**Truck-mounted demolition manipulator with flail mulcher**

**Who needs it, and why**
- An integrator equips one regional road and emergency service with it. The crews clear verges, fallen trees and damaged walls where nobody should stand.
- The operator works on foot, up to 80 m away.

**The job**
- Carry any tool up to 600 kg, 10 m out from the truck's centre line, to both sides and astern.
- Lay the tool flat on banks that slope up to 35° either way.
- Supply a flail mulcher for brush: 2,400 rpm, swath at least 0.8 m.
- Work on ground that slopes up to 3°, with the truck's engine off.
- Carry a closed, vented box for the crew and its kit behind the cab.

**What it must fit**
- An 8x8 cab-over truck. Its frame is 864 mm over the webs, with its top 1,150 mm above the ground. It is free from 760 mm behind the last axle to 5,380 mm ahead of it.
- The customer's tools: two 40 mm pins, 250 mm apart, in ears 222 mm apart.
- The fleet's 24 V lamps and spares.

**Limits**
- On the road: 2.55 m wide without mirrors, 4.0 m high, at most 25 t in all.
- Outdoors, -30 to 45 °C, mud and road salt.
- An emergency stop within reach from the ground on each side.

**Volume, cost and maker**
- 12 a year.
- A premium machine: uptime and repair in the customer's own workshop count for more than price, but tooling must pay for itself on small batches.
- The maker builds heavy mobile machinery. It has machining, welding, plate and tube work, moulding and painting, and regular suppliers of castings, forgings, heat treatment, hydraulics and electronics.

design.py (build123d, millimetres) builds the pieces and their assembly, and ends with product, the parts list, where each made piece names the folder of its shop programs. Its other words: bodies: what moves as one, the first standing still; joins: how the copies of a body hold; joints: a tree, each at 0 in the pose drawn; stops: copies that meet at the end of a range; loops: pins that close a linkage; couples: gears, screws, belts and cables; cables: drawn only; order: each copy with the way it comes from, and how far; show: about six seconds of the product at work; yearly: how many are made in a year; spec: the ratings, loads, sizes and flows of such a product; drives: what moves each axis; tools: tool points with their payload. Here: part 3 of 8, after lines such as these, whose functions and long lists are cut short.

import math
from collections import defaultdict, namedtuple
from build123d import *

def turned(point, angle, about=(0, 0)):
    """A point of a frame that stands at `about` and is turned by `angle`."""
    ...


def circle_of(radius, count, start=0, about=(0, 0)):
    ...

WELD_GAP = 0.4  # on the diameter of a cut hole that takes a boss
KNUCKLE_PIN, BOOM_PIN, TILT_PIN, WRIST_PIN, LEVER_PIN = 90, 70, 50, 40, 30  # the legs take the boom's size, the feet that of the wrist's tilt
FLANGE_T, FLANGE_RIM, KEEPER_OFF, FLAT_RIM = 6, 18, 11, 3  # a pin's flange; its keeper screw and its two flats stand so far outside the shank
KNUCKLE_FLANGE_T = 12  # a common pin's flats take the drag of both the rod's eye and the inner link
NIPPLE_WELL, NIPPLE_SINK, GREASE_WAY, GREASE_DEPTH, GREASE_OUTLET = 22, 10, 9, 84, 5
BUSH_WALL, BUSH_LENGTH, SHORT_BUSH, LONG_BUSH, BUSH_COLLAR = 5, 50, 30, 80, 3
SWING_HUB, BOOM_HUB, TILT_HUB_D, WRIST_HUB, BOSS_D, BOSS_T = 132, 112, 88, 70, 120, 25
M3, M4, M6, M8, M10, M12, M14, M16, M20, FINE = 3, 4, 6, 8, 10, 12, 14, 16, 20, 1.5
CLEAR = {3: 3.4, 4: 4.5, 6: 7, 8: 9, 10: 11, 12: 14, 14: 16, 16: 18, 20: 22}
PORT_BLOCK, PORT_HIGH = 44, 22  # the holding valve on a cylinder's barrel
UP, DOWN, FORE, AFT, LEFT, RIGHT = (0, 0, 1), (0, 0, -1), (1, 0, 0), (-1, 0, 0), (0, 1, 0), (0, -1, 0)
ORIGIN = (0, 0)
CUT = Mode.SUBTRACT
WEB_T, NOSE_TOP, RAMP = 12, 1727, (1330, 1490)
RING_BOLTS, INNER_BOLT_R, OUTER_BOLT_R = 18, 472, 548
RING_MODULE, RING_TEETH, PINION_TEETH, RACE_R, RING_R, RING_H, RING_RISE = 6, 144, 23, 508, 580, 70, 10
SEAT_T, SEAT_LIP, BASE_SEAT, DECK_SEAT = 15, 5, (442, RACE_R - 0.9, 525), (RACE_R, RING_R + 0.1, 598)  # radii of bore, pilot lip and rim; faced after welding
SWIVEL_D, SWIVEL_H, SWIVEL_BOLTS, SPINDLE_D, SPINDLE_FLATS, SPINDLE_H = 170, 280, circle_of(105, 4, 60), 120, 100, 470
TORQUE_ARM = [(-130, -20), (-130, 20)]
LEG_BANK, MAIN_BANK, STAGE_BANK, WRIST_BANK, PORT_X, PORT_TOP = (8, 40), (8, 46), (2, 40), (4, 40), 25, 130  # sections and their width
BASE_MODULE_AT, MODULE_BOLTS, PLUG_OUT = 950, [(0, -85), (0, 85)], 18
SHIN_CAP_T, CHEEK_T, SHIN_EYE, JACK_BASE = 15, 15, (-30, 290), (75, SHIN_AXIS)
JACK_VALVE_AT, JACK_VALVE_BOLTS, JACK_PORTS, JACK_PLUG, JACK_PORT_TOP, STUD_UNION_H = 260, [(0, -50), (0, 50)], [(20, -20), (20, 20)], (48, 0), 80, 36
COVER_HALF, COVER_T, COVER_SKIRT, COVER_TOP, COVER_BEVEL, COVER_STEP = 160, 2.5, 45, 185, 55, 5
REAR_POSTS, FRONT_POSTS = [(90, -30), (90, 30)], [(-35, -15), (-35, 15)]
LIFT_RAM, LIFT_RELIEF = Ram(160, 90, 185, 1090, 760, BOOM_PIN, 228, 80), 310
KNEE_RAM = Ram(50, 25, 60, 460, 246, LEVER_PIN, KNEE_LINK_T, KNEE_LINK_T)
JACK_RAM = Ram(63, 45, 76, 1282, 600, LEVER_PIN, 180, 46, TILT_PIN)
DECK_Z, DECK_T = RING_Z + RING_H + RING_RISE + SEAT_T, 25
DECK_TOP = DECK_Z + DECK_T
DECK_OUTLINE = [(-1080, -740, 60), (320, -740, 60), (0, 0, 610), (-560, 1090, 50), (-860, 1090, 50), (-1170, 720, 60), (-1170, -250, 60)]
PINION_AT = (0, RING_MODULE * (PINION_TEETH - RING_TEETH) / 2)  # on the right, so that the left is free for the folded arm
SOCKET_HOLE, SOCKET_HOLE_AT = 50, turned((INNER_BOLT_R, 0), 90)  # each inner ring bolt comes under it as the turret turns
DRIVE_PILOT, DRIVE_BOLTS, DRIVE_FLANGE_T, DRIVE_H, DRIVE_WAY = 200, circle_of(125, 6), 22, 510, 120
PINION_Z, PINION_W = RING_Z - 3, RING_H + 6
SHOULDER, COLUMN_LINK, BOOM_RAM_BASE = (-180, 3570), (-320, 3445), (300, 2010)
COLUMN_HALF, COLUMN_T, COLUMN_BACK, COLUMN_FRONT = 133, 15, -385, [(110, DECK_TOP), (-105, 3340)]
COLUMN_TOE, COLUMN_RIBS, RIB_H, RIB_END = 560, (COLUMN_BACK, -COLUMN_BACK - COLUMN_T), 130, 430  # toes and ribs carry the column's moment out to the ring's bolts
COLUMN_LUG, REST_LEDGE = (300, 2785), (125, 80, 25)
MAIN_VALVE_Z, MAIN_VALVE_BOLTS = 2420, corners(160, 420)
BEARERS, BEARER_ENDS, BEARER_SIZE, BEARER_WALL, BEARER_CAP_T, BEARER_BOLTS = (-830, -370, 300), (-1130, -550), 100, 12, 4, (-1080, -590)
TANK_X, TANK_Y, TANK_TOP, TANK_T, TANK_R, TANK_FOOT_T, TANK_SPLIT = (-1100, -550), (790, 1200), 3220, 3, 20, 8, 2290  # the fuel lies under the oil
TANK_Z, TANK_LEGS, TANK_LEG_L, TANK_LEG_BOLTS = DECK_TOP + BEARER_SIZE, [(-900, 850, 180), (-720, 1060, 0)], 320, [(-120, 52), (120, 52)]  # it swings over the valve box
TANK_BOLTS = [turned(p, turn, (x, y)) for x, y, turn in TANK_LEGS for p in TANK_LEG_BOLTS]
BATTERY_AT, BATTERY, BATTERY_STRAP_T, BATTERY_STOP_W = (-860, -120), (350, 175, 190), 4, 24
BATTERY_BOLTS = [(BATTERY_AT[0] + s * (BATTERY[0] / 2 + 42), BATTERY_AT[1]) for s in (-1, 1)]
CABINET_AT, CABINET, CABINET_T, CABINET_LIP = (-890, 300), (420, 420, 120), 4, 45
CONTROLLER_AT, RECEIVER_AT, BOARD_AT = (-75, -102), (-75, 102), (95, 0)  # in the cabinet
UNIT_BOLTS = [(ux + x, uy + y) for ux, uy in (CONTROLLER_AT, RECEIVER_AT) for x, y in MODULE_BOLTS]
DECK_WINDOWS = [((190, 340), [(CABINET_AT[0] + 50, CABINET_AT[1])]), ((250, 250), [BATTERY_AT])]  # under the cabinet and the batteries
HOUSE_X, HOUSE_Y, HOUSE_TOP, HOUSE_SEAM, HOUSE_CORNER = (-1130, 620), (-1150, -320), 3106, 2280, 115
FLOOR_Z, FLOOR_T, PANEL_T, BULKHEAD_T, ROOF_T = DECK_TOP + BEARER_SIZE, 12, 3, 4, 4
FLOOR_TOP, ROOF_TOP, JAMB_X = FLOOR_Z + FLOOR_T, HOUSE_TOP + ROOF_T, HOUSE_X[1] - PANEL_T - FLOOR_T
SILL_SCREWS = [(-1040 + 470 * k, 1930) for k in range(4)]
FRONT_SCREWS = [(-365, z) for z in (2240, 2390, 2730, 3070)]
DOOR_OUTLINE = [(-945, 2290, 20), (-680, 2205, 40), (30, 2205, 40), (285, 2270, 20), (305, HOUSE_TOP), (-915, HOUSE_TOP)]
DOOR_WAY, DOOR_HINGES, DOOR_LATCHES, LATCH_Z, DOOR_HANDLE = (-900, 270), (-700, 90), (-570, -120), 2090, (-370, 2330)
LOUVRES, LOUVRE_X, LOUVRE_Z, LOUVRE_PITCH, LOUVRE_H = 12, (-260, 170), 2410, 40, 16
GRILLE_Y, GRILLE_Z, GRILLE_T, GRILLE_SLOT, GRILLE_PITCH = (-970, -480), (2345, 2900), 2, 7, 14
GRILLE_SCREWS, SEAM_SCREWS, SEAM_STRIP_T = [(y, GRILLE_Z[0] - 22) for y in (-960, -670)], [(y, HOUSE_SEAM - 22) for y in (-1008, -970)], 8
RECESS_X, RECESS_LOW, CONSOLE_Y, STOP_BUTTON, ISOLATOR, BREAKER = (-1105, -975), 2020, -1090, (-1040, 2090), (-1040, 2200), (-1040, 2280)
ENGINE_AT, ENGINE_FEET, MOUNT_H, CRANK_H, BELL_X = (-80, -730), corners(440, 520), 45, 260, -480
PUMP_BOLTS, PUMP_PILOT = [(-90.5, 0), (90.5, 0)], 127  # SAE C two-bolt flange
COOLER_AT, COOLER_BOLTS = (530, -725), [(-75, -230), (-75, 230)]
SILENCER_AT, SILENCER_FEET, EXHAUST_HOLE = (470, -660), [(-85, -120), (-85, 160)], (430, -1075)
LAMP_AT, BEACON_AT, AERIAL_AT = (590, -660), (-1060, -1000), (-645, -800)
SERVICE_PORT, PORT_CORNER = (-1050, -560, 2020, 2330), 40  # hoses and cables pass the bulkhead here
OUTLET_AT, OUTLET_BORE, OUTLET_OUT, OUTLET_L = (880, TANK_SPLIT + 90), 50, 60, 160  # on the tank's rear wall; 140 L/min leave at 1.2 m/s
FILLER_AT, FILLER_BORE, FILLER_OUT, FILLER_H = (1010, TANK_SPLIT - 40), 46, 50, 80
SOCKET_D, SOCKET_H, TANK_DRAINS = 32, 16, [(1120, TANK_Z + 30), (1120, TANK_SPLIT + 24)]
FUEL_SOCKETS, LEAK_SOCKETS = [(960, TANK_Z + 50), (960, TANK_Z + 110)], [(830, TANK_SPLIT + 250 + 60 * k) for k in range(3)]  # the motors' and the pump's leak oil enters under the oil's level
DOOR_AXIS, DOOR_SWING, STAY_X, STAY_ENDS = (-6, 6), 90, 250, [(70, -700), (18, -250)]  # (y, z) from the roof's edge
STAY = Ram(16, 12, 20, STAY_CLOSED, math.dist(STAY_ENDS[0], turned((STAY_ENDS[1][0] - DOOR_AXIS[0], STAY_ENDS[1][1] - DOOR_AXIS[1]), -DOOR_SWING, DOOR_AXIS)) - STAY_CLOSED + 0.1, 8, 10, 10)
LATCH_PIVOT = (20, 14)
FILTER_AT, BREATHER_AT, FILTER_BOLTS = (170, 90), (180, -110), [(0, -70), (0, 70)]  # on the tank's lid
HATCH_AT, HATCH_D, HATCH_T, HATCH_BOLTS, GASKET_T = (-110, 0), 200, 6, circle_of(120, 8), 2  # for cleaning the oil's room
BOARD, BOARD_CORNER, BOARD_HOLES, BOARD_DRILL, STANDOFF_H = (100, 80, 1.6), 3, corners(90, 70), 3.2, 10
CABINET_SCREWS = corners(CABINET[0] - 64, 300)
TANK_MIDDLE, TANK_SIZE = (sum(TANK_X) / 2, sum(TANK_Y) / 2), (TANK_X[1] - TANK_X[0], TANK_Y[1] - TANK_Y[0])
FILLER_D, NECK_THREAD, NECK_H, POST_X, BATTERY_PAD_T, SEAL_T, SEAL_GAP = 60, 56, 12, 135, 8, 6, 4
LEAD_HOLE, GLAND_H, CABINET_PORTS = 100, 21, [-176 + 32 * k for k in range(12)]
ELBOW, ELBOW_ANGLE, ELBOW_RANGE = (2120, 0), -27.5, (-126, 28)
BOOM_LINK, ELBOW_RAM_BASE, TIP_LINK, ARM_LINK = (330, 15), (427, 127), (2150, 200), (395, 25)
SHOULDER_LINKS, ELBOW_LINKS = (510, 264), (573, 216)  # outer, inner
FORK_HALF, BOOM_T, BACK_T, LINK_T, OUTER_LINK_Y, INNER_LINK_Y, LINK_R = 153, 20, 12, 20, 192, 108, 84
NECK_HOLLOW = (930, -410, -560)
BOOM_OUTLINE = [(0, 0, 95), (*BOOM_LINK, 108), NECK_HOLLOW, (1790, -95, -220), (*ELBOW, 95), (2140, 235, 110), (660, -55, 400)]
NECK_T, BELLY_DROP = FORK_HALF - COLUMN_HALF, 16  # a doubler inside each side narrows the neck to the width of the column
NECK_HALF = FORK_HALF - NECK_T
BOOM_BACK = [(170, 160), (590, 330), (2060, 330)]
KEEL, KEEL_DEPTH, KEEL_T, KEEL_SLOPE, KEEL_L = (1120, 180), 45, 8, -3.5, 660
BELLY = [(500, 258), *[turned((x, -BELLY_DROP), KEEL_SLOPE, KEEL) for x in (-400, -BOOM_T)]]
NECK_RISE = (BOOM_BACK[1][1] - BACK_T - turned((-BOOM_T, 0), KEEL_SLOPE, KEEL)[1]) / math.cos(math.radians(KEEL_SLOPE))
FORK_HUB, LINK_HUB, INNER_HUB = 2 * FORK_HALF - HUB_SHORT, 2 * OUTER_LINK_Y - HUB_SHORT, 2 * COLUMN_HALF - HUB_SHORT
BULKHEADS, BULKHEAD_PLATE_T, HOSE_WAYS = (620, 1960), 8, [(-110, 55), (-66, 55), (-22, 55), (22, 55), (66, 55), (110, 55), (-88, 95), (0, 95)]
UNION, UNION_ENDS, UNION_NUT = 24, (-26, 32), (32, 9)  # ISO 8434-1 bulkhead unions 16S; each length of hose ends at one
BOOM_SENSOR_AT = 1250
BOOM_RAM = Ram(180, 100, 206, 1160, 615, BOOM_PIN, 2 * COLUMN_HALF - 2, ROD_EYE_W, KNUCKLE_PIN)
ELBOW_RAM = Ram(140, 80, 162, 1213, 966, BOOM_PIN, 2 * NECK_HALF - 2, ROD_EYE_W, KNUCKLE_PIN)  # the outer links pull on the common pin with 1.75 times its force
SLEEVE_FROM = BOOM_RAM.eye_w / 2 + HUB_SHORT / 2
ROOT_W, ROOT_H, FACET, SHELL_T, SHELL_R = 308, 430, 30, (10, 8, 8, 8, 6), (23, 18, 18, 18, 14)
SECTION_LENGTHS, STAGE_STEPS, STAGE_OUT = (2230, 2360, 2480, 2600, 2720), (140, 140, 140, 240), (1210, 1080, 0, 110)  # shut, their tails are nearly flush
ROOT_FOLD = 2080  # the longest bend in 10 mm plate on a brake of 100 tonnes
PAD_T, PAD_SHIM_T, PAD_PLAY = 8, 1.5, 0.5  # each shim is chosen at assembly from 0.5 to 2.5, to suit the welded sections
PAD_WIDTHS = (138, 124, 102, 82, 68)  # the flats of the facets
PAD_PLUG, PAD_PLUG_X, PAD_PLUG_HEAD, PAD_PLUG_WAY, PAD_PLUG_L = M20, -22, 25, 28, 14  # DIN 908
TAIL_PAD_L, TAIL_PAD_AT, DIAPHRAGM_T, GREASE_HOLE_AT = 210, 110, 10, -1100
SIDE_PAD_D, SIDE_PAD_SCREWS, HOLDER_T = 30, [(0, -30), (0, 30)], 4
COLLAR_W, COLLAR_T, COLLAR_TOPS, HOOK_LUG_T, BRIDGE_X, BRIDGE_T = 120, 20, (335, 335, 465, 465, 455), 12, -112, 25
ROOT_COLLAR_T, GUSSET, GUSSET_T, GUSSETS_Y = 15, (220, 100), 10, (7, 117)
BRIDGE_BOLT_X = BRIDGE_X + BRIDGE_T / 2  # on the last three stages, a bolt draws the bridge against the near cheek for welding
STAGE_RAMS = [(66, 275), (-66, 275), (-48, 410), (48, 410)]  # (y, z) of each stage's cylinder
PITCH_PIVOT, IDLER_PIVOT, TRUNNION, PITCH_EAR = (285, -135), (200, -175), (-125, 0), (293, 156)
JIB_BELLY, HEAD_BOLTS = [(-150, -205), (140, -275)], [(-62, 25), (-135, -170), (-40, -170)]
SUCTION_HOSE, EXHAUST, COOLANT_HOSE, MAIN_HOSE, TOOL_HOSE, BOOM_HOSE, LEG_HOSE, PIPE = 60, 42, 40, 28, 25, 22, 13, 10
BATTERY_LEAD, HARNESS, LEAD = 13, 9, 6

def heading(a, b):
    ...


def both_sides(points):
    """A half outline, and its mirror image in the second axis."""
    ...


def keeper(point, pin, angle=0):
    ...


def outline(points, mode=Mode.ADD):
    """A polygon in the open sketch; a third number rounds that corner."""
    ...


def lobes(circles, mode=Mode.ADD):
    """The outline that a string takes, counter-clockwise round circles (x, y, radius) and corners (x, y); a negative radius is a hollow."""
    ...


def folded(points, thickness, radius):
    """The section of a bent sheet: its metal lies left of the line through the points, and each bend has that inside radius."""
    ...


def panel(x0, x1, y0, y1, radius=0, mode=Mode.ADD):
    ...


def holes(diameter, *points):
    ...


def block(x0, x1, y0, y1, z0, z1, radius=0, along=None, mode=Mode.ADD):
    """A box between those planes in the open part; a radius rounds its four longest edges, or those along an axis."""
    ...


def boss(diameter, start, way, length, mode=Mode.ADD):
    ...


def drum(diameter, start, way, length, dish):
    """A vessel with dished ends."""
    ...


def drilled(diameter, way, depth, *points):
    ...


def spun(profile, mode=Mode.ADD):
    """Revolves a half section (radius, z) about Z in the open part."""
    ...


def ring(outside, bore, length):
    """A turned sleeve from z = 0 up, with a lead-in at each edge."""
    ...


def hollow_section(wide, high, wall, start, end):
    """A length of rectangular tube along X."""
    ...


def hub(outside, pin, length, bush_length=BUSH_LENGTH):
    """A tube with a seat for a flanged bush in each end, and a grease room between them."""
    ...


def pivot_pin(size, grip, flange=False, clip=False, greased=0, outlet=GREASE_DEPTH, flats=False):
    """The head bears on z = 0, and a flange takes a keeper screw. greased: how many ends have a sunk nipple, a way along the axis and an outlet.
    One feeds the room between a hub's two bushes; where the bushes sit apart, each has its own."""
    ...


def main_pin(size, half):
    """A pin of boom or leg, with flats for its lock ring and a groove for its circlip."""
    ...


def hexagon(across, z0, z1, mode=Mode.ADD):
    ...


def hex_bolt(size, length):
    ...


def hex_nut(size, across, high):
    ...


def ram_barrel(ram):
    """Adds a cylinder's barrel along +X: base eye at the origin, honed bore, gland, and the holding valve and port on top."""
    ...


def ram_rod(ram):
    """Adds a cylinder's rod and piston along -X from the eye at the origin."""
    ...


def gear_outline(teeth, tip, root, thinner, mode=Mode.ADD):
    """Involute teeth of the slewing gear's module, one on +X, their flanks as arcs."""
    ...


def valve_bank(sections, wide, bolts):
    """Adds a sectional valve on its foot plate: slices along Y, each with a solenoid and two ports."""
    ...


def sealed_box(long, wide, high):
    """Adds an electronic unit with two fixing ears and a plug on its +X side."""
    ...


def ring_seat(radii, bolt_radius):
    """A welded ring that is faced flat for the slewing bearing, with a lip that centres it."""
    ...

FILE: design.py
def make_lift_cylinder_barrel():
    with BuildPart() as piece:
        block(REAR_POSTS[0][0] - 12, REAR_POSTS[0][0] + 12, -45, 45, 0, COVER_TOP - COVER_T)  # the guard's bracket
        block(REAR_POSTS[0][0] - 12, REAR_POSTS[0][0] + 12, -27, 27, LIFT_RAM.tube / 2 - 4, LIFT_RAM.tube / 2 + PORT_HIGH + 8, mode=CUT)  # the hoses pass
        ram_barrel(LIFT_RAM)
        drilled(M8, DOWN, 18, *[(x, y, COVER_TOP - COVER_T) for x, y in REAR_POSTS])
    return piece.part


def make_lift_cylinder_rod():
    with BuildPart() as piece:
        block(FRONT_POSTS[0][0] - 10, FRONT_POSTS[0][0] + 10, -26, 26, 0, COVER_TOP + COVER_STEP - COVER_T)  # the guard's bracket
        ram_rod(LIFT_RAM)
        drilled(M8, DOWN, 18, *[(x, y, COVER_TOP + COVER_STEP - COVER_T) for x, y in FRONT_POSTS])
    return piece.part


def make_knee_cylinder_barrel():
    with BuildPart() as piece:
        ram_barrel(KNEE_RAM)
    return piece.part


def make_knee_cylinder_rod():
    with BuildPart() as piece:
        ram_rod(KNEE_RAM)
    return piece.part


def make_jack_cylinder_barrel():
    """Its ports lie behind the base eye, just under the shin's wall, so that their unions are screwed in from outside."""
    ports = [(x - JACK_BASE[0], y, JACK_PORT_TOP) for x, y in JACK_PORTS]
    with BuildPart() as piece:
        block(ports[0][0] - 16, 0, -36, 36, -15, 15)
        block(ports[0][0] - 16, ports[0][0] + 16, -36, 36, 0, JACK_PORT_TOP)
        boss(14, (JACK_PLUG[0] - JACK_BASE[0], 0, 0), UP, JACK_PORT_TOP)  # the sensor's socket
        ram_barrel(JACK_RAM)
        drilled(M16, DOWN, 14, *ports)
    return piece.part


def make_jack_cylinder_rod():
    with BuildPart() as piece:
        ram_rod(JACK_RAM)
    return piece.part


def make_jack_valve():
    with BuildPart() as piece:
        block(-35, 35, -36, 36, 0, 42, 2)
        block(-20, 20, -62, 62, 0, 9)
        drilled(CLEAR[M6], UP, 9, *[(*p, 0) for p in JACK_VALVE_BOLTS])
    return piece.part


def make_stud_union():
    with BuildPart() as piece:
        spun([(0, -12), (M16 / 2, -12), (M16 / 2, 0), (10.5, 0), (10.5, 12), (8, 12), (8, STUD_UNION_H), (0, STUD_UNION_H)])
        hexagon(22, 12, 19)
        hexagon(19, 22, STUD_UNION_H)
        drilled(8, UP, STUD_UNION_H + 12, (0, 0, -12))
    return piece.part

# --- Turret and slew drive


def make_deck():
    with BuildPart() as piece:
        with BuildSketch():
            lobes(DECK_OUTLINE)
            RectangleRounded(SPINDLE_FLATS + 0.6, SPINDLE_D + 10, 13, mode=CUT)
            holes(CLEAR[M20], *circle_of(OUTER_BOLT_R, RING_BOLTS))
            holes(DRIVE_PILOT + WELD_GAP, PINION_AT)
            holes(SOCKET_HOLE, SOCKET_HOLE_AT)
            for window, places in DECK_WINDOWS:
                with Locations(*places):
                    RectangleRounded(*window, 40, mode=CUT)
            holes(M16, *[turned(p, 0, PINION_AT) for p in DRIVE_BOLTS])
            holes(CLEAR[M12], *TORQUE_ARM)
            holes(M12, *TANK_BOLTS, *BATTERY_BOLTS)
            holes(M8, *[turned(p, 0, CABINET_AT) for p in UNIT_BOLTS])
        extrude(amount=DECK_T)
    return piece.part


def make_deck_ring_seat():
    return ring_seat(DECK_SEAT, OUTER_BOLT_R)


def make_deck_plug():
    with BuildPart() as piece:
        spun([(0, -20), (SOCKET_HOLE / 2 - 1, -20), (SOCKET_HOLE / 2 + 0.5, -15), (SOCKET_HOLE / 2 + 0.5, 0), (SOCKET_HOLE / 2 + 6, 0), (SOCKET_HOLE / 2 + 5, 4), (0, 4)])
    return piece.part


def make_column_side():
    with BuildPart() as piece:
        with BuildSketch():
            lobes([(-COLUMN_TOE, DECK_TOP), (COLUMN_TOE, DECK_TOP), (COLUMN_TOE, DECK_TOP + 30), (*BOOM_RAM_BASE, 100), (370, 2420, -300), (*SHOULDER, 95), (*COLUMN_LINK, 95),
                   (COLUMN_BACK - 320, DECK_TOP + 330, -300), (-COLUMN_TOE, DECK_TOP + 30)])
            holes(BOOM_HUB + WELD_GAP, SHOULDER, COLUMN_LINK)
            holes(BOSS_D + WELD_GAP, BOOM_RAM_BASE)
        extrude(amount=COLUMN_T)
    return piece.part


def make_column_back():
    with BuildPart() as piece:
        with BuildSketch():
            panel(-COLUMN_HALF, COLUMN_HALF, DECK_TOP, COLUMN_FRONT[1][1])
            panel(-70, 70, DECK_TOP + 50, DECK_TOP + 260, 50, CUT)  # the swivel's hoses pass here
            holes(M8, *[(y, MAIN_VALVE_Z + z) for y, z in MAIN_VALVE_BOLTS])
        extrude(amount=WEB_T)
    return piece.part


def make_column_front():
    with BuildPart() as piece:
        with BuildSketch():
            panel(2, math.dist(*COLUMN_FRONT), -COLUMN_HALF, COLUMN_HALF)
        extrude(amount=WEB_T)
    return piece.part


def make_column_rib():
    with BuildPart() as piece:
        with BuildSketch():
            outline([(COLUMN_HALF + COLUMN_T, 0), (RIB_END, 0), (RIB_END, 20), (COLUMN_HALF + COLUMN_T + 25, RIB_H), (COLUMN_HALF + COLUMN_T, RIB_H)])
        extrude(amount=COLUMN_T)
    return piece.part


def make_column_cross_rib():
    with BuildPart() as piece:
        with BuildSketch():
            panel(-COLUMN_HALF, COLUMN_HALF, 0, RIB_H)
        extrude(amount=COLUMN_T)
    return piece.part


def make_column_lug():
    """The folded arm is lashed to it."""
    with BuildPart() as piece:
        with BuildSketch():
            lobes([(-380, -150), (-100, -100), (0, 0, 36), (-100, 140), (-380, 140)])
            holes(30, ORIGIN)
        extrude(amount=WEB_T)
    return piece.part


def make_rest_ledge():
    """The folded arm's stub lands on it"""
    with BuildPart() as piece:
        with BuildSketch():
            outline([(25 - REST_LEDGE[0], 0), (25, 0), (25, REST_LEDGE[1], 15), (25 - REST_LEDGE[0], REST_LEDGE[1], 15)])
        extrude(amount=REST_LEDGE[2])
    return piece.part


def make_battery_stop():
    with BuildPart() as piece:
        with BuildSketch():
            RectangleRounded(200, BATTERY_STOP_W, 5)
        extrude(amount=12)
    return piece.part


def make_housing_bearer():
    with BuildPart() as piece:
        hollow_section(BEARER_SIZE, BEARER_SIZE, BEARER_WALL, *BEARER_ENDS)
        drilled(M12, DOWN, BEARER_WALL, *[(x, 0, BEARER_SIZE / 2) for x in BEARER_BOLTS])
    return piece.part


def make_bearer_cap():
    with BuildPart() as piece:
        with BuildSketch():
            RectangleRounded(BEARER_SIZE - 8, BEARER_SIZE - 8, 20)
        extrude(amount=BEARER_CAP_T)
    return piece.part


def make_ring_bolt_m20x70():
    return hex_bolt(M20, 70)


def make_slew_gearbox():
    """Bearing housing, two planetary stages, brake, piston motor and relief block; the flange lies on z = 0."""
    with BuildPart() as piece:
        spun([(40, -DECK_T), (DRIVE_PILOT / 2, -DECK_T), (DRIVE_PILOT / 2, 0), (145, 0), (145, DRIVE_FLANGE_T), (98, DRIVE_FLANGE_T), (98, 110), (104, 110), (104, 250), (85, 260), (85, 330), (70, 340), (70, 450), (0, 450), (0, 200), (80, 200), (80, 120), (40, 120)])
        block(-45, 45, -75, 75, 450, DRIVE_H, 5)
        drilled(CLEAR[M16], UP, DRIVE_FLANGE_T, *[(*p, 0) for p in DRIVE_BOLTS])
    return piece.part


def make_slew_output_shaft():
    """Shaft and pinion are one forging."""
    low = PINION_Z - DECK_TOP
    with BuildPart() as piece:
        with BuildSketch(Plane.XY.offset(low)):
            gear_outline(PINION_TEETH, RING_MODULE * (PINION_TEETH / 2 + 1), RING_MODULE * (PINION_TEETH / 2 - 1.25), 0)
        extrude(amount=PINION_W)
        spun([(0, low), (39.95, low), (39.95, 120.1), (79.9, 120.1), (79.9, 199.9), (0, 199.9)])
    return piece.part


# --- Housing, tank and power unit


def house_plan(inset, start):
    """The outer side, the cut corner and the front of the housing, seen from above."""
    x, y = HOUSE_X[1] - inset, HOUSE_Y[0] + inset
    return [(start, y), (x - HOUSE_CORNER, y), (x, y + HOUSE_CORNER), (x, HOUSE_Y[1])]


def make_housing_floor():
    with BuildPart() as piece:
        with BuildSketch():
            outline([*house_plan(PANEL_T + 1, HOUSE_X[0]), (HOUSE_X[0], HOUSE_Y[1])])
            panel(ENGINE_AT[0] - 200, ENGINE_AT[0] + 280, ENGINE_AT[1] - 170, ENGINE_AT[1] + 170, 40, CUT)  # cooling air comes in, and the sump is drained
            with Locations((PINION_AT[0], HOUSE_Y[1])):  # the slew drive stands here
                SlotCenterToCenter(2 * (HOUSE_Y[1] - PINION_AT[1]), 2 * DRIVE_WAY, rotation=90, mode=CUT)
            holes(CLEAR[M12], *[(x, y) for x in BEARERS for y in BEARER_BOLTS])
            holes(M12, *[turned(p, 0, ENGINE_AT) for p in ENGINE_FEET], *[turned(p, 0, COOLER_AT) for p in COOLER_BOLTS])
        extrude(amount=FLOOR_T)
    return piece.part


def make_housing_sill():
    with BuildPart() as piece:
        with BuildSketch():
            panel(HOUSE_X[0] + 20, HOUSE_X[1] - HOUSE_CORNER - 20, FLOOR_TOP, FLOOR_TOP + 65)
            holes(M8, *SILL_SCREWS)
        extrude(amount=FLOOR_T)
    return piece.part


def make_housing_bulkhead():
    with BuildPart() as piece:
        with BuildSketch(Plane.XY.offset(FLOOR_TOP)):
            folded([(JAMB_X, HOUSE_Y[1]), (HOUSE_X[0], HOUSE_Y[1]), (HOUSE_X[0], HOUSE_Y[0] + PANEL_T + 1)], BULKHEAD_T, 6)
        extrude(amount=HOUSE_TOP - FLOOR_TOP)
        with BuildSketch(Plane.XZ.offset(-HOUSE_Y[1])):
            panel(*SERVICE_PORT, PORT_CORNER)
            panel(PINION_AT[0] - DRIVE_WAY, PINION_AT[0] + DRIVE_WAY, DECK_TOP, DECK_TOP + DRIVE_H + 60, PORT_CORNER)
        extrude(amount=BULKHEAD_T, mode=CUT)
    return piece.part


def make_housing_jamb():
    with BuildPart() as piece:
        with BuildSketch():
            panel(HOUSE_Y[1] - 70, HOUSE_Y[1], FLOOR_TOP, HOUSE_TOP)
            holes(M8, *FRONT_SCREWS)
        extrude(amount=FLOOR_T)
    return piece.part


def make_port_edging():
    wide, high = SERVICE_PORT[1] - SERVICE_PORT[0], SERVICE_PORT[3] - SERVICE_PORT[2]
    with BuildPart() as piece:
        for z, thick, lap in ((-2, 2, 10), (0, BULKHEAD_T, 0), (BULKHEAD_T, 2, 10)):
            with BuildSketch(Plane.XY.offset(z)):
                RectangleRounded(wide + 2 * lap, high + 2 * lap, PORT_CORNER + lap)
                RectangleRounded(wide - 6, high - 6, PORT_CORNER - 3, mode=CUT)
            extrude(amount=thick)
    return piece.part


def make_console():
    with BuildPart() as piece:
        with BuildSketch():
            panel(HOUSE_X[0] + BULKHEAD_T, RECESS_X[1] + 40, FLOOR_TOP, HOUSE_SEAM + 60)
            holes(22.3, STOP_BUTTON, ISOLATOR, BREAKER)  # IEC 60947-5-1 mounting holes
        extrude(amount=PANEL_T)
    return piece.part


def make_housing_skirt():
    with BuildPart() as piece:
        with BuildSketch(Plane.XY.offset(FLOOR_Z)):
            folded(house_plan(0, HOUSE_X[0]), PANEL_T, 4)
        extrude(amount=HOUSE_SEAM - FLOOR_Z)
        with BuildSketch(Plane.XZ.offset(-HOUSE_Y[0])):
            panel(*RECESS_X, RECESS_LOW, HOUSE_TOP, 8)
            outline([(DOOR_WAY[0], HOUSE_SEAM + 15), (-675, 2225), (25, 2225), (DOOR_WAY[1], HOUSE_SEAM + 8)])
        extrude(amount=-PANEL_T, mode=CUT)
        drilled(CLEAR[M8], LEFT, PANEL_T, *[(x, HOUSE_Y[0], z) for x, z in SILL_SCREWS])
        drilled(CLEAR[M8], AFT, PANEL_T, *[(HOUSE_X[1], *p) for p in FRONT_SCREWS[:1] + SEAM_SCREWS])
    return piece.part


def make_housing_front():
    with BuildPart() as piece:
        with BuildSketch(Plane.XY.offset(HOUSE_SEAM)):
            folded(house_plan(0, DOOR_WAY[1]), PANEL_T, 4)
        extrude(amount=HOUSE_TOP - HOUSE_SEAM)
        with BuildSketch(Plane.YZ.offset(HOUSE_X[1])):
            panel(*GRILLE_Y, *GRILLE_Z, 8)
        extrude(amount=-PANEL_T, mode=CUT)
        drilled(CLEAR[M8], AFT, PANEL_T, *[(HOUSE_X[1], *p) for p in FRONT_SCREWS[1:] + GRILLE_SCREWS])
    return piece.part


def make_housing_seam_strip():
    """It backs the seam between skirt and front, and takes the grille's screws."""
    with BuildPart() as piece:
        with BuildSketch():
            panel(SEAM_SCREWS[0][0] - 16, GRILLE_SCREWS[1][0] + 16, SEAM_SCREWS[0][1] - 16, GRILLE_SCREWS[0][1] + 16, 6)
            holes(M8, *GRILLE_SCREWS, *SEAM_SCREWS)
        extrude(amount=SEAM_STRIP_T)
    return piece.part


def make_housing_post():
    with BuildPart() as piece:
        with BuildSketch():
            panel(HOUSE_X[0], DOOR_WAY[0], HOUSE_SEAM, HOUSE_TOP)
            panel(*RECESS_X, RECESS_LOW, HOUSE_SEAM + 40, 8, CUT)
        extrude(amount=PANEL_T)
    return piece.part


def make_housing_roof():
    with BuildPart() as piece:
        with BuildSketch():
            outline([*house_plan(0, HOUSE_X[0]), (HOUSE_X[0], HOUSE_Y[1])])
            holes(CLEAR[M8], LAMP_AT, BEACON_AT, AERIAL_AT, *[turned(p, 0, SILENCER_AT) for p in SILENCER_FEET])
            holes(90, EXHAUST_HOLE)
            holes(M16, *[(x, y + LEAD_HOLE) for x, y in (LAMP_AT, BEACON_AT, AERIAL_AT)])
        extrude(amount=ROOF_T)
    return piece.part


def make_engine_door():
    with BuildPart() as piece:
        with BuildSketch():
            outline(DOOR_OUTLINE)
            with Locations(*[(sum(LOUVRE_X) / 2, LOUVRE_Z + k * LOUVRE_PITCH) for k in range(LOUVRES)]):
                SlotOverall(LOUVRE_X[1] - LOUVRE_X[0], LOUVRE_H, mode=CUT)
        extrude(amount=PANEL_T)
    return piece.part


def make_grille():
    wide, rows = (GRILLE_Y[1] - GRILLE_Y[0]) / 3, (GRILLE_Z[1] - GRILLE_Z[0]) // GRILLE_PITCH
    with BuildPart() as piece:
        with BuildSketch():
            panel(GRILLE_Y[0] - 12, GRILLE_Y[1] + 12, GRILLE_Z[0] - 36, GRILLE_Z[1] + 36, 6)
            with Locations((sum(GRILLE_Y) / 2, sum(GRILLE_Z) / 2)), GridLocations(wide, GRILLE_PITCH, 3, rows):
                Rectangle(wide - 6, GRILLE_SLOT, mode=CUT)
            holes(CLEAR[M8], *GRILLE_SCREWS)
        extrude(amount=GRILLE_T)
    return piece.part


def make_door_hinge():
    """The roof's leaf, with the pin."""
    with BuildPart() as piece:
        block(-50, 50, 4, 35, 0, 4)
        for x in (-50, 25.1):
            boss(16, (x, *DOOR_AXIS), FORE, 24.9)
            block(x, x + 24.9, DOOR_AXIS[0], 5, 0, 4)
        boss(8, (-50, *DOOR_AXIS), FORE, 100)
    return piece.part


def make_door_hinge_flap():
    with BuildPart() as piece:
        block(-50, 50, -PANEL_T - 4, -PANEL_T, -40, -4)
        block(-25, 25, -PANEL_T - 4, -PANEL_T, -5, 4)
        boss(16, (-25, *DOOR_AXIS), FORE, 50)
        drilled(8.1, FORE, 50, (-25, *DOOR_AXIS))
    return piece.part


def make_door_stay():
    """The outer tube; the pawl that locks it is not drawn"""
    with BuildPart() as piece:
        boss(STAY.tube, (0, -STAY.base_w / 2, 0), LEFT, STAY.base_w)
        boss(STAY.base_w - 2, (0, 0, 0), FORE, 20)
        boss(STAY.tube, (16, 0, 0), FORE, STAY.closed - 36)
        drilled(STAY.bore, FORE, STAY.stroke + 30, (20, 0, 0))
        drilled(STAY.rod + 0.1, FORE, STAY.closed, (20, 0, 0))
        drilled(STAY.pin + 0.1, LEFT, STAY.base_w, (0, -STAY.base_w / 2, 0))
    return piece.part


def make_door_stay_rod():
    with BuildPart() as piece:
        boss(STAY.tube, (0, -STAY.eye_w / 2, 0), LEFT, STAY.eye_w)
        boss(STAY.eye_w - 2, (0, 0, 0), AFT, 20)
        boss(STAY.rod, (-16, 0, 0), AFT, STAY.closed - 36)
        boss(STAY.bore - 0.1, (20 - STAY.closed, 0, 0), FORE, 30)
        drilled(STAY.pin + 0.1, LEFT, STAY.eye_w, (0, -STAY.eye_w / 2, 0))
    return piece.part


def make_stay_wall_bracket():
    return stay_bracket(STAY_ENDS[0][0] - PANEL_T, 1)


def make_stay_door_bracket():
    return stay_bracket(STAY_ENDS[1][0], -1)


def stay_bracket(out, hand):
    """A post on the inside of the skin, to one side of the stay, with the riveted pin of the stay's eye."""
    side = STAY.eye_w / 2 + 0.1
    with BuildPart() as piece:
        block(hand * 24, hand * 60, 0, 4, -20, 20)
        block(hand * 24, hand * 30, 0, out + 10, -12, 12)
        for diameter, start, length in ((14, side, 24), (STAY.pin, -side, 2 * side), (14, -side - 3, 3)):
            boss(diameter, (hand * start, out, 0), (hand, 0, 0), length)
    return piece.part


def make_door_handle():
    with BuildPart() as piece:
        boss(20, (-105, 0, 42), FORE, 210)
        for x in (-90, 90):
            boss(16, (x, 0, 0), UP, 42)
    return piece.part


def make_bonnet_latch():
    with BuildPart() as piece:
        block(-16, 16, -30, 50, 0, 20)
        block(-11.1, 11.1, -30, 50, 9.9, 20, mode=CUT)
        drilled(14, FORE, 22.2, (-11.1, *LATCH_PIVOT))
        boss(5, (-16, *LATCH_PIVOT), FORE, 32)
    return piece.part


def make_bonnet_latch_lever():
    """Lever and sprung hook are drawn as one"""
    with BuildPart() as piece:
        boss(12, (-11, *LATCH_PIVOT), FORE, 22)
        block(-11, 11, LATCH_PIVOT[0], 90, 10, 18)
        boss(7, (0, 80, LATCH_PIVOT[1]), LEFT, 90)
        block(-15, 15, 165, 173, 5, 18)
        drilled(5.1, FORE, 22, (-11, *LATCH_PIVOT))
    return piece.part


def make_bonnet_catch():
    with BuildPart() as piece:
        block(-15, 15, 135, 164.5, PANEL_T, 18)
        block(-3.6, 3.6, 135, 164.5, 10.4, 18, mode=CUT)
    return piece.part


def tank_half():
    x, y = TANK_SIZE[0] / 2, TANK_SIZE[1] / 2
    with BuildSketch() as section:
        folded([(0, -y), (x, -y), (x, y), (0, y)], TANK_T, TANK_R)
    extrude(section.sketch, amount=TANK_TOP - TANK_Z - 2 * TANK_FOOT_T)


def make_tank_shell():
    with BuildPart() as piece:
        tank_half()
    return piece.part


def make_tank_outlet_shell():
    with BuildPart() as piece:
        tank_half()
        for size, points in ((OUTLET_BORE, [OUTLET_AT]), (FILLER_BORE, [FILLER_AT]), (M20 + 2, TANK_DRAINS + FUEL_SOCKETS + LEAK_SOCKETS)):
            drilled(size, AFT, TANK_T, *[(TANK_SIZE[0] / 2, TANK_MIDDLE[1] - y, z - TANK_Z - TANK_FOOT_T) for y, z in points])
    return piece.part


def make_suction_valve():
    """An elbow on the tank's wall; the ball valve and the hose tail point along -Y."""
    with BuildPart() as piece:
        boss(72, (0, 0, 0), UP, OUTLET_OUT + 36)
        boss(SUCTION_HOSE, (0, 0, OUTLET_OUT), RIGHT, OUTLET_L)
        boss(92, (0, -55, OUTLET_OUT), RIGHT, 60)
        boss(18, (0, -85, OUTLET_OUT), UP, 64)
        block(-11, 11, -97, 75, OUTLET_OUT + 60, OUTLET_OUT + 65)  # its lever, open
        drilled(OUTLET_BORE, UP, OUTLET_OUT + 28, (0, 0, 0))
        drilled(OUTLET_BORE - 1, RIGHT, OUTLET_L, (0, 0, OUTLET_OUT))
    return piece.part


def make_tank_foot():
    with BuildPart() as piece:
        with BuildSketch():
            panel(TANK_X[0] - 8, TANK_X[1] + 8, TANK_Y[0] - 8, TANK_Y[1] + 8, 30)
        extrude(amount=TANK_FOOT_T)
    return piece.part


def make_tank_leg():
    with BuildPart() as piece:
        with BuildSketch(Plane.YZ):
            folded([(0, TANK_Z - DECK_TOP), ORIGIN, (75, 0)], TANK_FOOT_T, 18)
        extrude(amount=TANK_LEG_L / 2, both=True)
        drilled(CLEAR[M12], UP, TANK_FOOT_T, *[(*p, 0) for p in TANK_LEG_BOLTS])
    return piece.part


def make_tank_divider():
    with BuildPart() as piece:
        with BuildSketch():
            RectangleRounded(TANK_SIZE[0] - 2 * TANK_T - 0.2, TANK_SIZE[1] - 2 * TANK_T - 0.2, TANK_R)
        extrude(amount=TANK_T)
    return piece.part


def make_tank_lid():
    with BuildPart() as piece:
        with BuildSketch():
            RectangleRounded(*TANK_SIZE, TANK_R + TANK_T)
            holes(102, FILTER_AT)
            holes(FILLER_BORE, BREATHER_AT)
            holes(HATCH_D, HATCH_AT)
            holes(M8, *[turned(p, 0, FILTER_AT) for p in FILTER_BOLTS], *[turned(p, 0, HATCH_AT) for p in HATCH_BOLTS])
        extrude(amount=TANK_FOOT_T)
    return piece.part


def make_tank_hatch():
    with BuildPart() as piece:
        with BuildSketch():
            Circle(HATCH_D / 2 + 35)
            holes(CLEAR[M8], *HATCH_BOLTS)
        extrude(amount=HATCH_T)
    return piece.part


def make_hatch_gasket():
    with BuildPart() as piece:
        with BuildSketch():
            Circle(HATCH_D / 2 + 35)
            holes(HATCH_D, ORIGIN)
            holes(CLEAR[M8], *HATCH_BOLTS)
        extrude(amount=GASKET_T)
    return piece.part


def make_filler_neck():
    with BuildPart() as piece:
        ring(FILLER_D + 6, NECK_THREAD, NECK_H)
    return piece.part


def make_fuel_filler_elbow():
    with BuildPart() as piece:
        boss(FILLER_D - 6, (0, 0, 0), UP, FILLER_OUT)
        boss(FILLER_D + 6, (0, FILLER_H, FILLER_OUT), RIGHT, FILLER_H + 32)
        drilled(FILLER_BORE, UP, FILLER_OUT, (0, 0, 0))
        drilled(NECK_THREAD, RIGHT, FILLER_H + 28, (0, FILLER_H, FILLER_OUT))
    return piece.part


def make_tank_socket():
    with BuildPart() as piece:
        ring(SOCKET_D, M20, SOCKET_H)
    return piece.part


def make_screw_plug_with_thread_lock():
    """It holds a pad's frame, or shuts a drain of the tank."""
    with BuildPart() as piece:
        spun([(0, -PAD_PLUG_L), (PAD_PLUG / 2, -PAD_PLUG_L), (PAD_PLUG / 2, 0), (PAD_PLUG_HEAD / 2, 0), (PAD_PLUG_HEAD / 2, 4), (0, 4)])
        hexagon(10, -3.5, 4, CUT)
    return piece.part


def make_filler_cap():
    with BuildPart() as piece:
        spun([(0, 1 - NECK_H), (NECK_THREAD / 2, 1 - NECK_H), (NECK_THREAD / 2, 0), (38, 0), (38, 18, 5), (0, 18)])
    return piece.part


def make_oil_filter():
    with BuildPart() as piece:
        spun([(0, -800), (45, -800), (45, -670), (20, -670), (20, -320), (50, -320), (50, 0), (85, 0), (85, 10), (55, 10), (55, 60, 8), (0, 60)])
        drilled(CLEAR[M8], UP, 10, *[(*p, 0) for p in FILTER_BOLTS])
    return piece.part


def make_engine_mount():
    with BuildPart() as piece:
        spun([(0, -12), (6, -12), (6, 0), (37, 0), (32, MOUNT_H / 2), (37, MOUNT_H), (6, MOUNT_H), (6, MOUNT_H + 28), (0, MOUNT_H + 28)])
    return piece.part


def make_diesel_engine():
    with BuildPart() as piece:
        block(-300, 280, -130, 130, 0, 170, 25)  # sump
        block(-340, 330, -170, 170, 150, 520, 20)  # crankcase
        block(-320, 310, -125, 125, 500, 690, 25)  # head and rocker cover
        boss(400, (BELL_X, 0, CRANK_H), FORE, 150)  # flywheel housing
        boss(110, (-335, 215, 250), FORE, 250)  # starter
        boss(140, (150, 215, 470), FORE, 170)  # alternator
        boss(80, (-260, -150, 570), FORE, 520)  # exhaust manifold
        boss(190, (-520, 60, 770), FORE, 400)  # air cleaner
        boss(90, (300, 0, 620), FORE, 190)  # fan hub
        with BuildSketch(Plane.YZ.offset(450)):
            with Locations((0, 620)), PolarLocations(125, 7):
                Rectangle(190, 70)
        extrude(amount=25)
        for x in sorted({p[0] for p in ENGINE_FEET}):
            block(x - 40, x + 40, -295, 295, 0, 12)
        drilled(CLEAR[M12], UP, 12, *[(*p, 0) for p in ENGINE_FEET])
        drilled(PUMP_PILOT + 0.1, FORE, 14, (BELL_X, 0, CRANK_H))
        drilled(M16, FORE, 32, *[(BELL_X, y, CRANK_H) for y, _ in PUMP_BOLTS])
    return piece.part


def make_piston_pump():
    with BuildPart() as piece:
        with BuildSketch():
            lobes([(*PUMP_BOLTS[0], 22), (0, -10, 68), (*PUMP_BOLTS[1], 22), (0, 10, 68)])
            holes(CLEAR[M16], *PUMP_BOLTS)
        extrude(amount=20)
        boss(PUMP_PILOT, (0, 0, 0), DOWN, 12)
        block(-68, 68, -80, 80, 18, 270, 20)
        block(-35, 35, 70, 130, 120, 250, 6)
    return piece.part


def make_cooler():
    with BuildPart() as piece:
        block(-45, 45, -275, 275, 400, 1040, 10)
        boss(500, (-45, 0, MOUNT_H + 620), AFT, 110)
        drilled(480, AFT, 110, (-45, 0, MOUNT_H + 620))
        for _, y in COOLER_BOLTS:
            block(-25, 25, y - 20, y + 20, 0, 420)
            block(-100, 40, y - 30, y + 30, 0, 12)
        drilled(CLEAR[M12], UP, 12, *[(*p, 0) for p in COOLER_BOLTS])
    return piece.part


def make_silencer():
    with BuildPart() as piece:
        drum(130, (0, -280, 95), LEFT, 560, 14)
        boss(50, (0, -300, 95), LEFT, 600)
        for x, y in SILENCER_FEET:
            boss(138, (0, y - 12, 95), LEFT, 24)
            block(-20, 20, y - 11, y + 11, 0, 35)
            block(x - 14, 30, y - 14, y + 14, 0, 8)
        drilled(CLEAR[M8], UP, 8, *[(*p, 0) for p in SILENCER_FEET])
        drilled(44, RIGHT, 60, (0, 300, 95))
    return piece.part


def make_work_lamp():
    with BuildPart() as piece:
        block(-15, 60, -20, 20, 0, 8)
        block(36, 100, -70, 70, -125, 4, 8)
        drilled(CLEAR[M8], UP, 8, (0, 0, 0))
    return piece.part


def make_work_lamp_lens():
    with BuildPart() as piece:
        block(100, 104, -58, 58, -113, -8)
    return piece.part


def make_beacon():
    with BuildPart() as piece:
        spun([(0, -16), (4, -16), (4, 0), (58, 0), (58, 35), (52, 35), (48, 115, 30), (0, 115)])
    return piece.part


def make_aerial():
    with BuildPart() as piece:
        spun([(0, -16), (4, -16), (4, 0), (18, 0), (11, 40), (8, 290), (0, 290)])
    return piece.part


def make_stop_button():
    with BuildPart() as piece:
        spun([(0, -50), (10, -50), (10, -16), (11, -16), (11, 0), (15, 0), (15, 12), (9, 12), (9, 22), (20, 22), (20, 38, 8), (0, 38)])
    return piece.part


def make_battery_isolator():
    with BuildPart() as piece:
        spun([(0, -50), (10, -50), (10, -16), (11, -16), (11, 0), (32, 0), (32, 26), (14, 28), (14, 46, 4), (0, 46)])
    return piece.part


def make_circuit_breaker():
    with BuildPart() as piece:
        spun([(0, -50), (10, -50), (10, -16), (11, -16), (11, 0), (15, 0), (15, 6), (7, 8), (7, 20), (0, 20)])
    return piece.part


def make_panel_nut():
    return hex_nut(22, 27, 6)


def make_main_valve():
    with BuildPart() as piece:
        valve_bank(*MAIN_BANK, MAIN_VALVE_BOLTS)
    return piece.part


def make_battery():
    with BuildPart() as piece:
        block(-BATTERY[0] / 2, BATTERY[0] / 2, -BATTERY[1] / 2, BATTERY[1] / 2, 0, BATTERY[2], 7, Axis.Y)
        for x in (-POST_X, POST_X):
            boss(18, (x, 0, BATTERY[2]), UP, 18)
    return piece.part


def make_battery_fuse():
    with BuildPart() as piece:
        block(-20, 20, -20, 20, 0, 45, 4)
        drilled(18, UP, 18, (0, 0, 0))
    return piece.part


def make_battery_pad():
    """Glued under the strap, which squeezes it by 15%."""
    with BuildPart() as piece:
        with BuildSketch():
            RectangleRounded(BATTERY[0] - 30, 90, 8)
        extrude(amount=BATTERY_PAD_T)
    return piece.part


def make_battery_strap():
    x, t = BATTERY[0] / 2 + 0.5 + BATTERY_STRAP_T, BATTERY_STRAP_T
    with BuildPart() as piece:
        with BuildSketch(Plane.XZ):
            folded(both_sides([(x + 60, t), (x, t), (x, BATTERY[2] + 0.85 * BATTERY_PAD_T + t)]), t, 6)
        extrude(amount=45, both=True)
        drilled(CLEAR[M12], UP, t, *[(bx - BATTERY_AT[0], 0, 0) for bx, _ in BATTERY_BOLTS])
    return piece.part


def make_cabinet():
    x, high = CABINET[0] / 2, CABINET[2]
    with BuildPart() as piece:
        with BuildSketch(Plane.XZ):
            folded([(CABINET_LIP - x, high), (-x, high), (-x, 0), (x, 0), (x, high), (x - CABINET_LIP, high)], CABINET_T, 6)
        extrude(amount=CABINET[1] / 2, both=True)
        drilled(CLEAR[M8], UP, CABINET_T, *[(*p, 0) for p in UNIT_BOLTS])
        drilled(M3, UP, CABINET_T, *[(*turned(p, 0, BOARD_AT), 0) for p in BOARD_HOLES])
        drilled(M4, DOWN, CABINET_T, *[(*p, high) for p in CABINET_SCREWS])
        drilled(M16, AFT, CABINET_T, *[(x, y, high / 2) for y in CABINET_PORTS])
    return piece.part


def make_cabinet_lid():
    y, top = CABINET[1] / 2 + SEAL_GAP + 2, CABINET[2] + 2
    with BuildPart() as piece:
        with BuildSketch(Plane.YZ):
            folded(both_sides([(y, 3), (y, top)]), 2, 3)
        extrude(amount=CABINET[0] / 2, both=True)
        drilled(CLEAR[M4], DOWN, 2, *[(*p, top) for p in CABINET_SCREWS])
    return piece.part


def make_cabinet_seal():
    """Closed-cell foam, glued into each end of the lid, which squeezes it by a third on the cabinet's rim."""
    with BuildPart() as piece:
        with BuildSketch():
            Rectangle(CABINET[0], CABINET[2] - SEAL_GAP)
        extrude(amount=SEAL_T)
    return piece.part


def make_cable_gland():
    with BuildPart() as piece:
        hexagon(18, 0, 15)
        spun([(0, -6), (M16 / 2, -6), (M16 / 2, 15), (6, GLAND_H), (0, GLAND_H)])
        drilled(HARNESS, UP, GLAND_H + 6, (0, 0, -6))
    return piece.part


def make_controller():
    with BuildPart() as piece:
        sealed_box(130, 130, 45)
    return piece.part


def make_radio_receiver():
    with BuildPart() as piece:
        sealed_box(110, 130, 55)
    return piece.part


def make_stop_relay_board():
    with BuildPart() as piece:
        with BuildSketch():
            RectangleRounded(*BOARD[:2], BOARD_CORNER)
            holes(BOARD_DRILL, *BOARD_HOLES)
        extrude(amount=BOARD[2])
    return piece.part


def make_board_standoff():
    with BuildPart() as piece:
        hexagon(5.5, 0, STANDOFF_H)
        boss(M3, (0, 0, 0), DOWN, 3.5)
        drilled(M3, DOWN, 7, (0, 0, STANDOFF_H))
    return piece.part


def make_board_screw():
    with BuildPart() as piece:
        spun([(0, -6), (1.5, -6), (1.5, 0), (2.8, 0), (2.8, 1.1), (1.6, 2.4), (0, 2.4)])
    return piece.part

# --- Inner boom and links


def outer_link(length):
    """Adds the waisted outline of an outer link; its far end grows with the common pin."""
    waist, more = [(170, 190, -150), (length - 170, 190, -150)], KNUCKLE_PIN - BOOM_PIN
    lobes([(0, 0, LINK_R), *[(x, -y, r) for x, y, r in waist], (length, 0, LINK_R + more / 2), *reversed(waist)])
    holes(BOSS_D + WELD_GAP, ORIGIN)
    holes(BOSS_D + more + WELD_GAP, (length, 0))


def inner_link(length):
    more = KNUCKLE_PIN - BOOM_PIN
    lobes([(0, 0, LINK_R - 4), (length, 0, LINK_R - 4 + more / 4)])
    holes(BOOM_HUB + WELD_GAP, ORIGIN)
    holes(BOOM_HUB + more + WELD_GAP, (length, 0))


def make_boom_side():
    with BuildPart() as piece:
        with BuildSketch():
            lobes(BOOM_OUTLINE)
            holes(BOSS_D + WELD_GAP, ORIGIN, BOOM_LINK, ELBOW_RAM_BASE, ELBOW)
            holes(BOOM_HUB + WELD_GAP, TIP_LINK)
        extrude(amount=BOOM_T)
    return piece.part


def make_boom_back():
    with BuildPart() as piece:
        with BuildSketch(Plane.XZ):
            folded(BOOM_BACK[::-1], BACK_T, 30)
        extrude(amount=FORK_HALF, both=True)
        drilled(M8, DOWN, BACK_T, *[(BOOM_SENSOR_AT + x, y, BOOM_BACK[1][1]) for x, y in MODULE_BOLTS])
    return piece.part


def make_boom_keel():
    with BuildPart() as piece:
        with BuildSketch(Plane.YZ):
            folded(both_sides([(-FORK_HALF, 60), (-FORK_HALF, 0), (0, -KEEL_DEPTH)]), KEEL_T, 18)
        extrude(amount=KEEL_L)
    return piece.part


def make_boom_belly():
    """It closes the box at the neck, where the elbow cylinder leaves no room for the keel, and rises over that cylinder's valve to the back."""
    with BuildPart() as piece:
        with BuildSketch(Plane.XZ):
            folded(BELLY, BOOM_T, 40)
        extrude(amount=NECK_HALF, both=True)
    return piece.part


def make_neck_doubler():
    x, z, r = NECK_HOLLOW
    top, rise = BOOM_BACK[1][1] - BACK_T, heading(*BOOM_BACK[:2])
    with BuildPart() as piece:
        with BuildSketch():
            lobes([(0, 0, 83), (*BOOM_LINK, 96), (x, z, r - 12), (1400, 150), (1400, 400), (0, 400)])
            outline([turned((-80, -BACK_T), rise, BOOM_BACK[0]), (150, 40, 100), (215, -120), *[turned((-BOOM_T, high), KEEL_SLOPE, KEEL) for high in (-300, NECK_RISE)],
                     (BOOM_BACK[1][0] + BACK_T * math.tan(math.radians(rise / 2)), top, 30)], Mode.INTERSECT)
            holes(BOSS_D + WELD_GAP, BOOM_LINK, ELBOW_RAM_BASE)
        extrude(amount=NECK_T)
    return piece.part


def make_neck_diaphragm():
    """One closes each end of the keel, and the belly butts on the first."""
    with BuildPart() as piece:
        with BuildSketch():
            outline(both_sides([(0, -KEEL_DEPTH + 4, 26), (FORK_HALF, -BELLY_DROP - 8), (FORK_HALF, NECK_RISE)]))
        extrude(amount=BOOM_T)
    return piece.part


def make_neck_boss():
    with BuildPart() as piece:
        ring(BOSS_D, BOOM_PIN, BOSS_T + NECK_T)
        drilled(M8, DOWN, 14, (*keeper(ORIGIN, BOOM_PIN), BOSS_T + NECK_T))
    return piece.part


def make_boom_doubler():
    """The fish-tailed plate that spreads the load of the two pins at the boom's tip."""
    with BuildPart() as piece:
        with BuildSketch():
            lobes([(1760, 150, 10), (1830, -75, -205), (*ELBOW, 85), (2140, 235, 100), (1800, 322, 10), (1930, 240, -20)])
            holes(BOSS_D + 24, ELBOW)
            holes(BOOM_HUB + 24, TIP_LINK)
        extrude(amount=6)
    return piece.part


def make_hose_bulkhead():
    with BuildPart() as piece:
        with BuildSketch():
            outline(both_sides([(COLUMN_HALF + COLUMN_T, 0), (COLUMN_HALF + COLUMN_T, 125, 15)]))
            holes(UNION + 1, *HOSE_WAYS)
        extrude(amount=BULKHEAD_PLATE_T)
    return piece.part


def make_bulkhead_union():
    with BuildPart() as piece:
        boss(UNION, (0, 0, UNION_ENDS[0]), UP, UNION_ENDS[1] - UNION_ENDS[0])
        hexagon(UNION_NUT[0], -12, 0)
        drilled(13, UP, UNION_ENDS[1] - UNION_ENDS[0], (0, 0, UNION_ENDS[0]))
    return piece.part


def make_union_lock_nut():
    return hex_nut(UNION, *UNION_NUT)


def make_harness_grommet():
    r, top = (UNION + 1) / 2, BULKHEAD_PLATE_T
    with BuildPart() as piece:
        spun([(HARNESS / 2, -3), (r - 1, -3), (r + 2, 0), (r, 0), (r, top), (r + 4, top), (r + 3, top + 3), (HARNESS / 2, top + 3)])
    return piece.part


def make_boom_hub():
    return hub(BOOM_HUB, BOOM_PIN, FORK_HUB)


def make_link_hub():
    return hub(BOOM_HUB, BOOM_PIN, LINK_HUB)


def make_inner_link_hub():
    return hub(BOOM_HUB, BOOM_PIN, INNER_HUB)


def make_knuckle_sleeve():
    with BuildPart() as piece:
        ring(BOOM_HUB + KNUCKLE_PIN - BOOM_PIN, KNUCKLE_PIN + 2 * BUSH_WALL, LINK_HUB / 2 - SLEEVE_FROM)
    return piece.part


def make_shoulder_outer_link():
    with BuildPart() as piece:
        with BuildSketch():
            outer_link(SHOULDER_LINKS[0])
        extrude(amount=LINK_T)
    return piece.part


def make_shoulder_inner_link():
    with BuildPart() as piece:
        with BuildSketch():
            inner_link(SHOULDER_LINKS[1])
        extrude(amount=LINK_T)
    return piece.part


def make_elbow_outer_link():
    with BuildPart() as piece:
        with BuildSketch():
            outer_link(ELBOW_LINKS[0])
        extrude(amount=LINK_T)
    return piece.part


def make_elbow_inner_link():
    with BuildPart() as piece:
        with BuildSketch():
            inner_link(ELBOW_LINKS[1])
        extrude(amount=LINK_T)
    return piece.part


def make_boom_pin():
    return main_pin(BOOM_PIN, FORK_HALF + BOSS_T)


def make_column_pin():
    return main_pin(BOOM_PIN, COLUMN_HALF + BOSS_T)


def make_link_pin():
    return pivot_pin(BOOM_PIN, 2 * (OUTER_LINK_Y + BOSS_T), flange=True, clip=True, greased=2, flats=True)


def make_knuckle_pin():
    return pivot_pin(KNUCKLE_PIN, 2 * (OUTER_LINK_Y + BOSS_T), flange=True, clip=True, greased=2, outlet=GREASE_DEPTH + FLANGE_T - KNUCKLE_FLANGE_T, flats=True)


def make_boom_cylinder_barrel():
    with BuildPart() as piece:
        ram_barrel(BOOM_RAM)
    return piece.part


def make_boom_cylinder_rod():
    with BuildPart() as piece:
        ram_rod(BOOM_RAM)
    return piece.part


def make_elbow_cylinder_barrel():
    with BuildPart() as piece:
        ram_barrel(ELBOW_RAM)
    return piece.part


def make_elbow_cylinder_rod():
    with BuildPart() as piece:
        ram_rod(ELBOW_RAM)
    return piece.part


def make_angle_sensor():
    with BuildPart() as piece:
        sealed_box(60, 120, 32)
    return piece.part


# --- Telescopic arm


def section_of(k):
    """Half width, height of the side's upper edge, and height of the ridge of section k; 0 is the root."""
    step = sum(SHELL_T[:k]) + k * (PAD_T + PAD_SHIM_T + PAD_PLAY)
    half, ridge = ROOT_W / 2 - step, ROOT_H / 2 - step / math.cos(math.radians(FACET))
    return half, ridge - half * math.tan(math.radians(FACET)), ridge


def crown(k, y):
    """The height of section k's skin at y, with the ridge's radius."""
    ridge, radius, slope = section_of(k)[2], SHELL_R[k] + SHELL_T[k], math.radians(FACET)
    return ridge - abs(y) * math.tan(slope) if abs(y) > radius * math.sin(slope) else ridge - radius / math.cos(slope) + math.sqrt(radius**2 - y**2)


def on_facet(k, x, hand):
    """A frame in the middle of an upper facet, its Z pointing out."""
    half, eave, ridge = section_of(k)
    return Pos(x, hand * half / 2, (eave + ridge) / 2) * Rot(-hand * FACET, 0, 0)


def half_shell(k):
    """The upper or lower half of a hexagonal section; the seams lie in the neutral plane."""
    half, eave, ridge = section_of(k)
    with BuildPart() as piece:
        with BuildSketch(Plane.YZ):
            folded(both_sides([(half, 0), (half, eave), (0, ridge)]), SHELL_T[k], SHELL_R[k])
        extrude(amount=-SECTION_LENGTHS[k] if k else -ROOT_FOLD)
        for hand in (-1, 1) * (k == 0):  # beyond the folds, two tongues carry the shut stage's tail pads
            with Locations(on_facet(k, -ROOT_FOLD, hand)):
                Box(SECTION_LENGTHS[k] - ROOT_FOLD, PAD_WIDTHS[k] - 8, SHELL_T[k], align=(Align.MAX, Align.CENTER, Align.MAX))
        if k < 4:
            for size, x in ((PAD_PLUG + WELD_GAP, PAD_PLUG_X), (12, GREASE_HOLE_AT)):  # the tail pads' tracks are greased through the small holes
                with Locations(*[on_facet(k, x, hand) for hand in (-1, 1)]):
                    Cylinder(size / 2, 2 * SHELL_T[k] + 2, mode=CUT)
            size, z = (SIDE_PAD_D + 4, 0) if k else (CLEAR[M8] + 1, SIDE_PAD_SCREWS[1][1])
            drilled(size, LEFT, 2 * half, (-COLLAR_W / 2, -half, z))
        if k == 4:
            drilled(WRIST_PIN + 2, LEFT, 2 * half, (TRUNNION[0], -half, 0))
            drilled(CLEAR[M16], LEFT, 2 * half, (HEAD_BOLTS[0][0], -half, HEAD_BOLTS[0][1]))
    return piece.part


def collar_cheek(k):
    """One side of the collar at a mouth: it wraps the lower facet, and on a stage rises to carry the bridge."""
    half, eave, ridge = section_of(k)
    top, thick, inner = (COLLAR_TOPS[k], COLLAR_T, HOOK_LUG_T / 2) if k else (eave - 20, ROOT_COLLAR_T, 0)
    with BuildPart() as piece:
        with BuildSketch(Plane.YZ):
            folded([(half, top), (half, -eave), (inner, inner * math.tan(math.radians(FACET)) - ridge)], thick, SHELL_R[k] + SHELL_T[k] - 1)
        extrude(amount=COLLAR_W / 2, both=True)
        fillet(piece.edges().filter_by(Axis.Y).group_by(Axis.Z)[-1], 30)
        with Locations(*[Rot(180, 0, 0) * on_facet(k, 0, -1) * Rot(0, 0, turn) * Pos(COLLAR_W / 2 + PAD_PLUG_X, 0, 0) for turn in (0, 180)]):  # the pad's plug is reached through the front hole
            Cylinder(PAD_PLUG_WAY / 2, 3 * thick, mode=CUT)
        drilled(M8, LEFT, thick, *[(0, half, z) for _, z in SIDE_PAD_SCREWS])
        if k:
            drilled(SIDE_PAD_D + WELD_GAP, LEFT, thick, (0, half, 0))
        if k > 1:
            drilled(CLEAR[M16], LEFT, thick, (-COLLAR_W / 2 - BRIDGE_BOLT_X, half, STAGE_RAMS[k - 1][1]))
    return piece.part
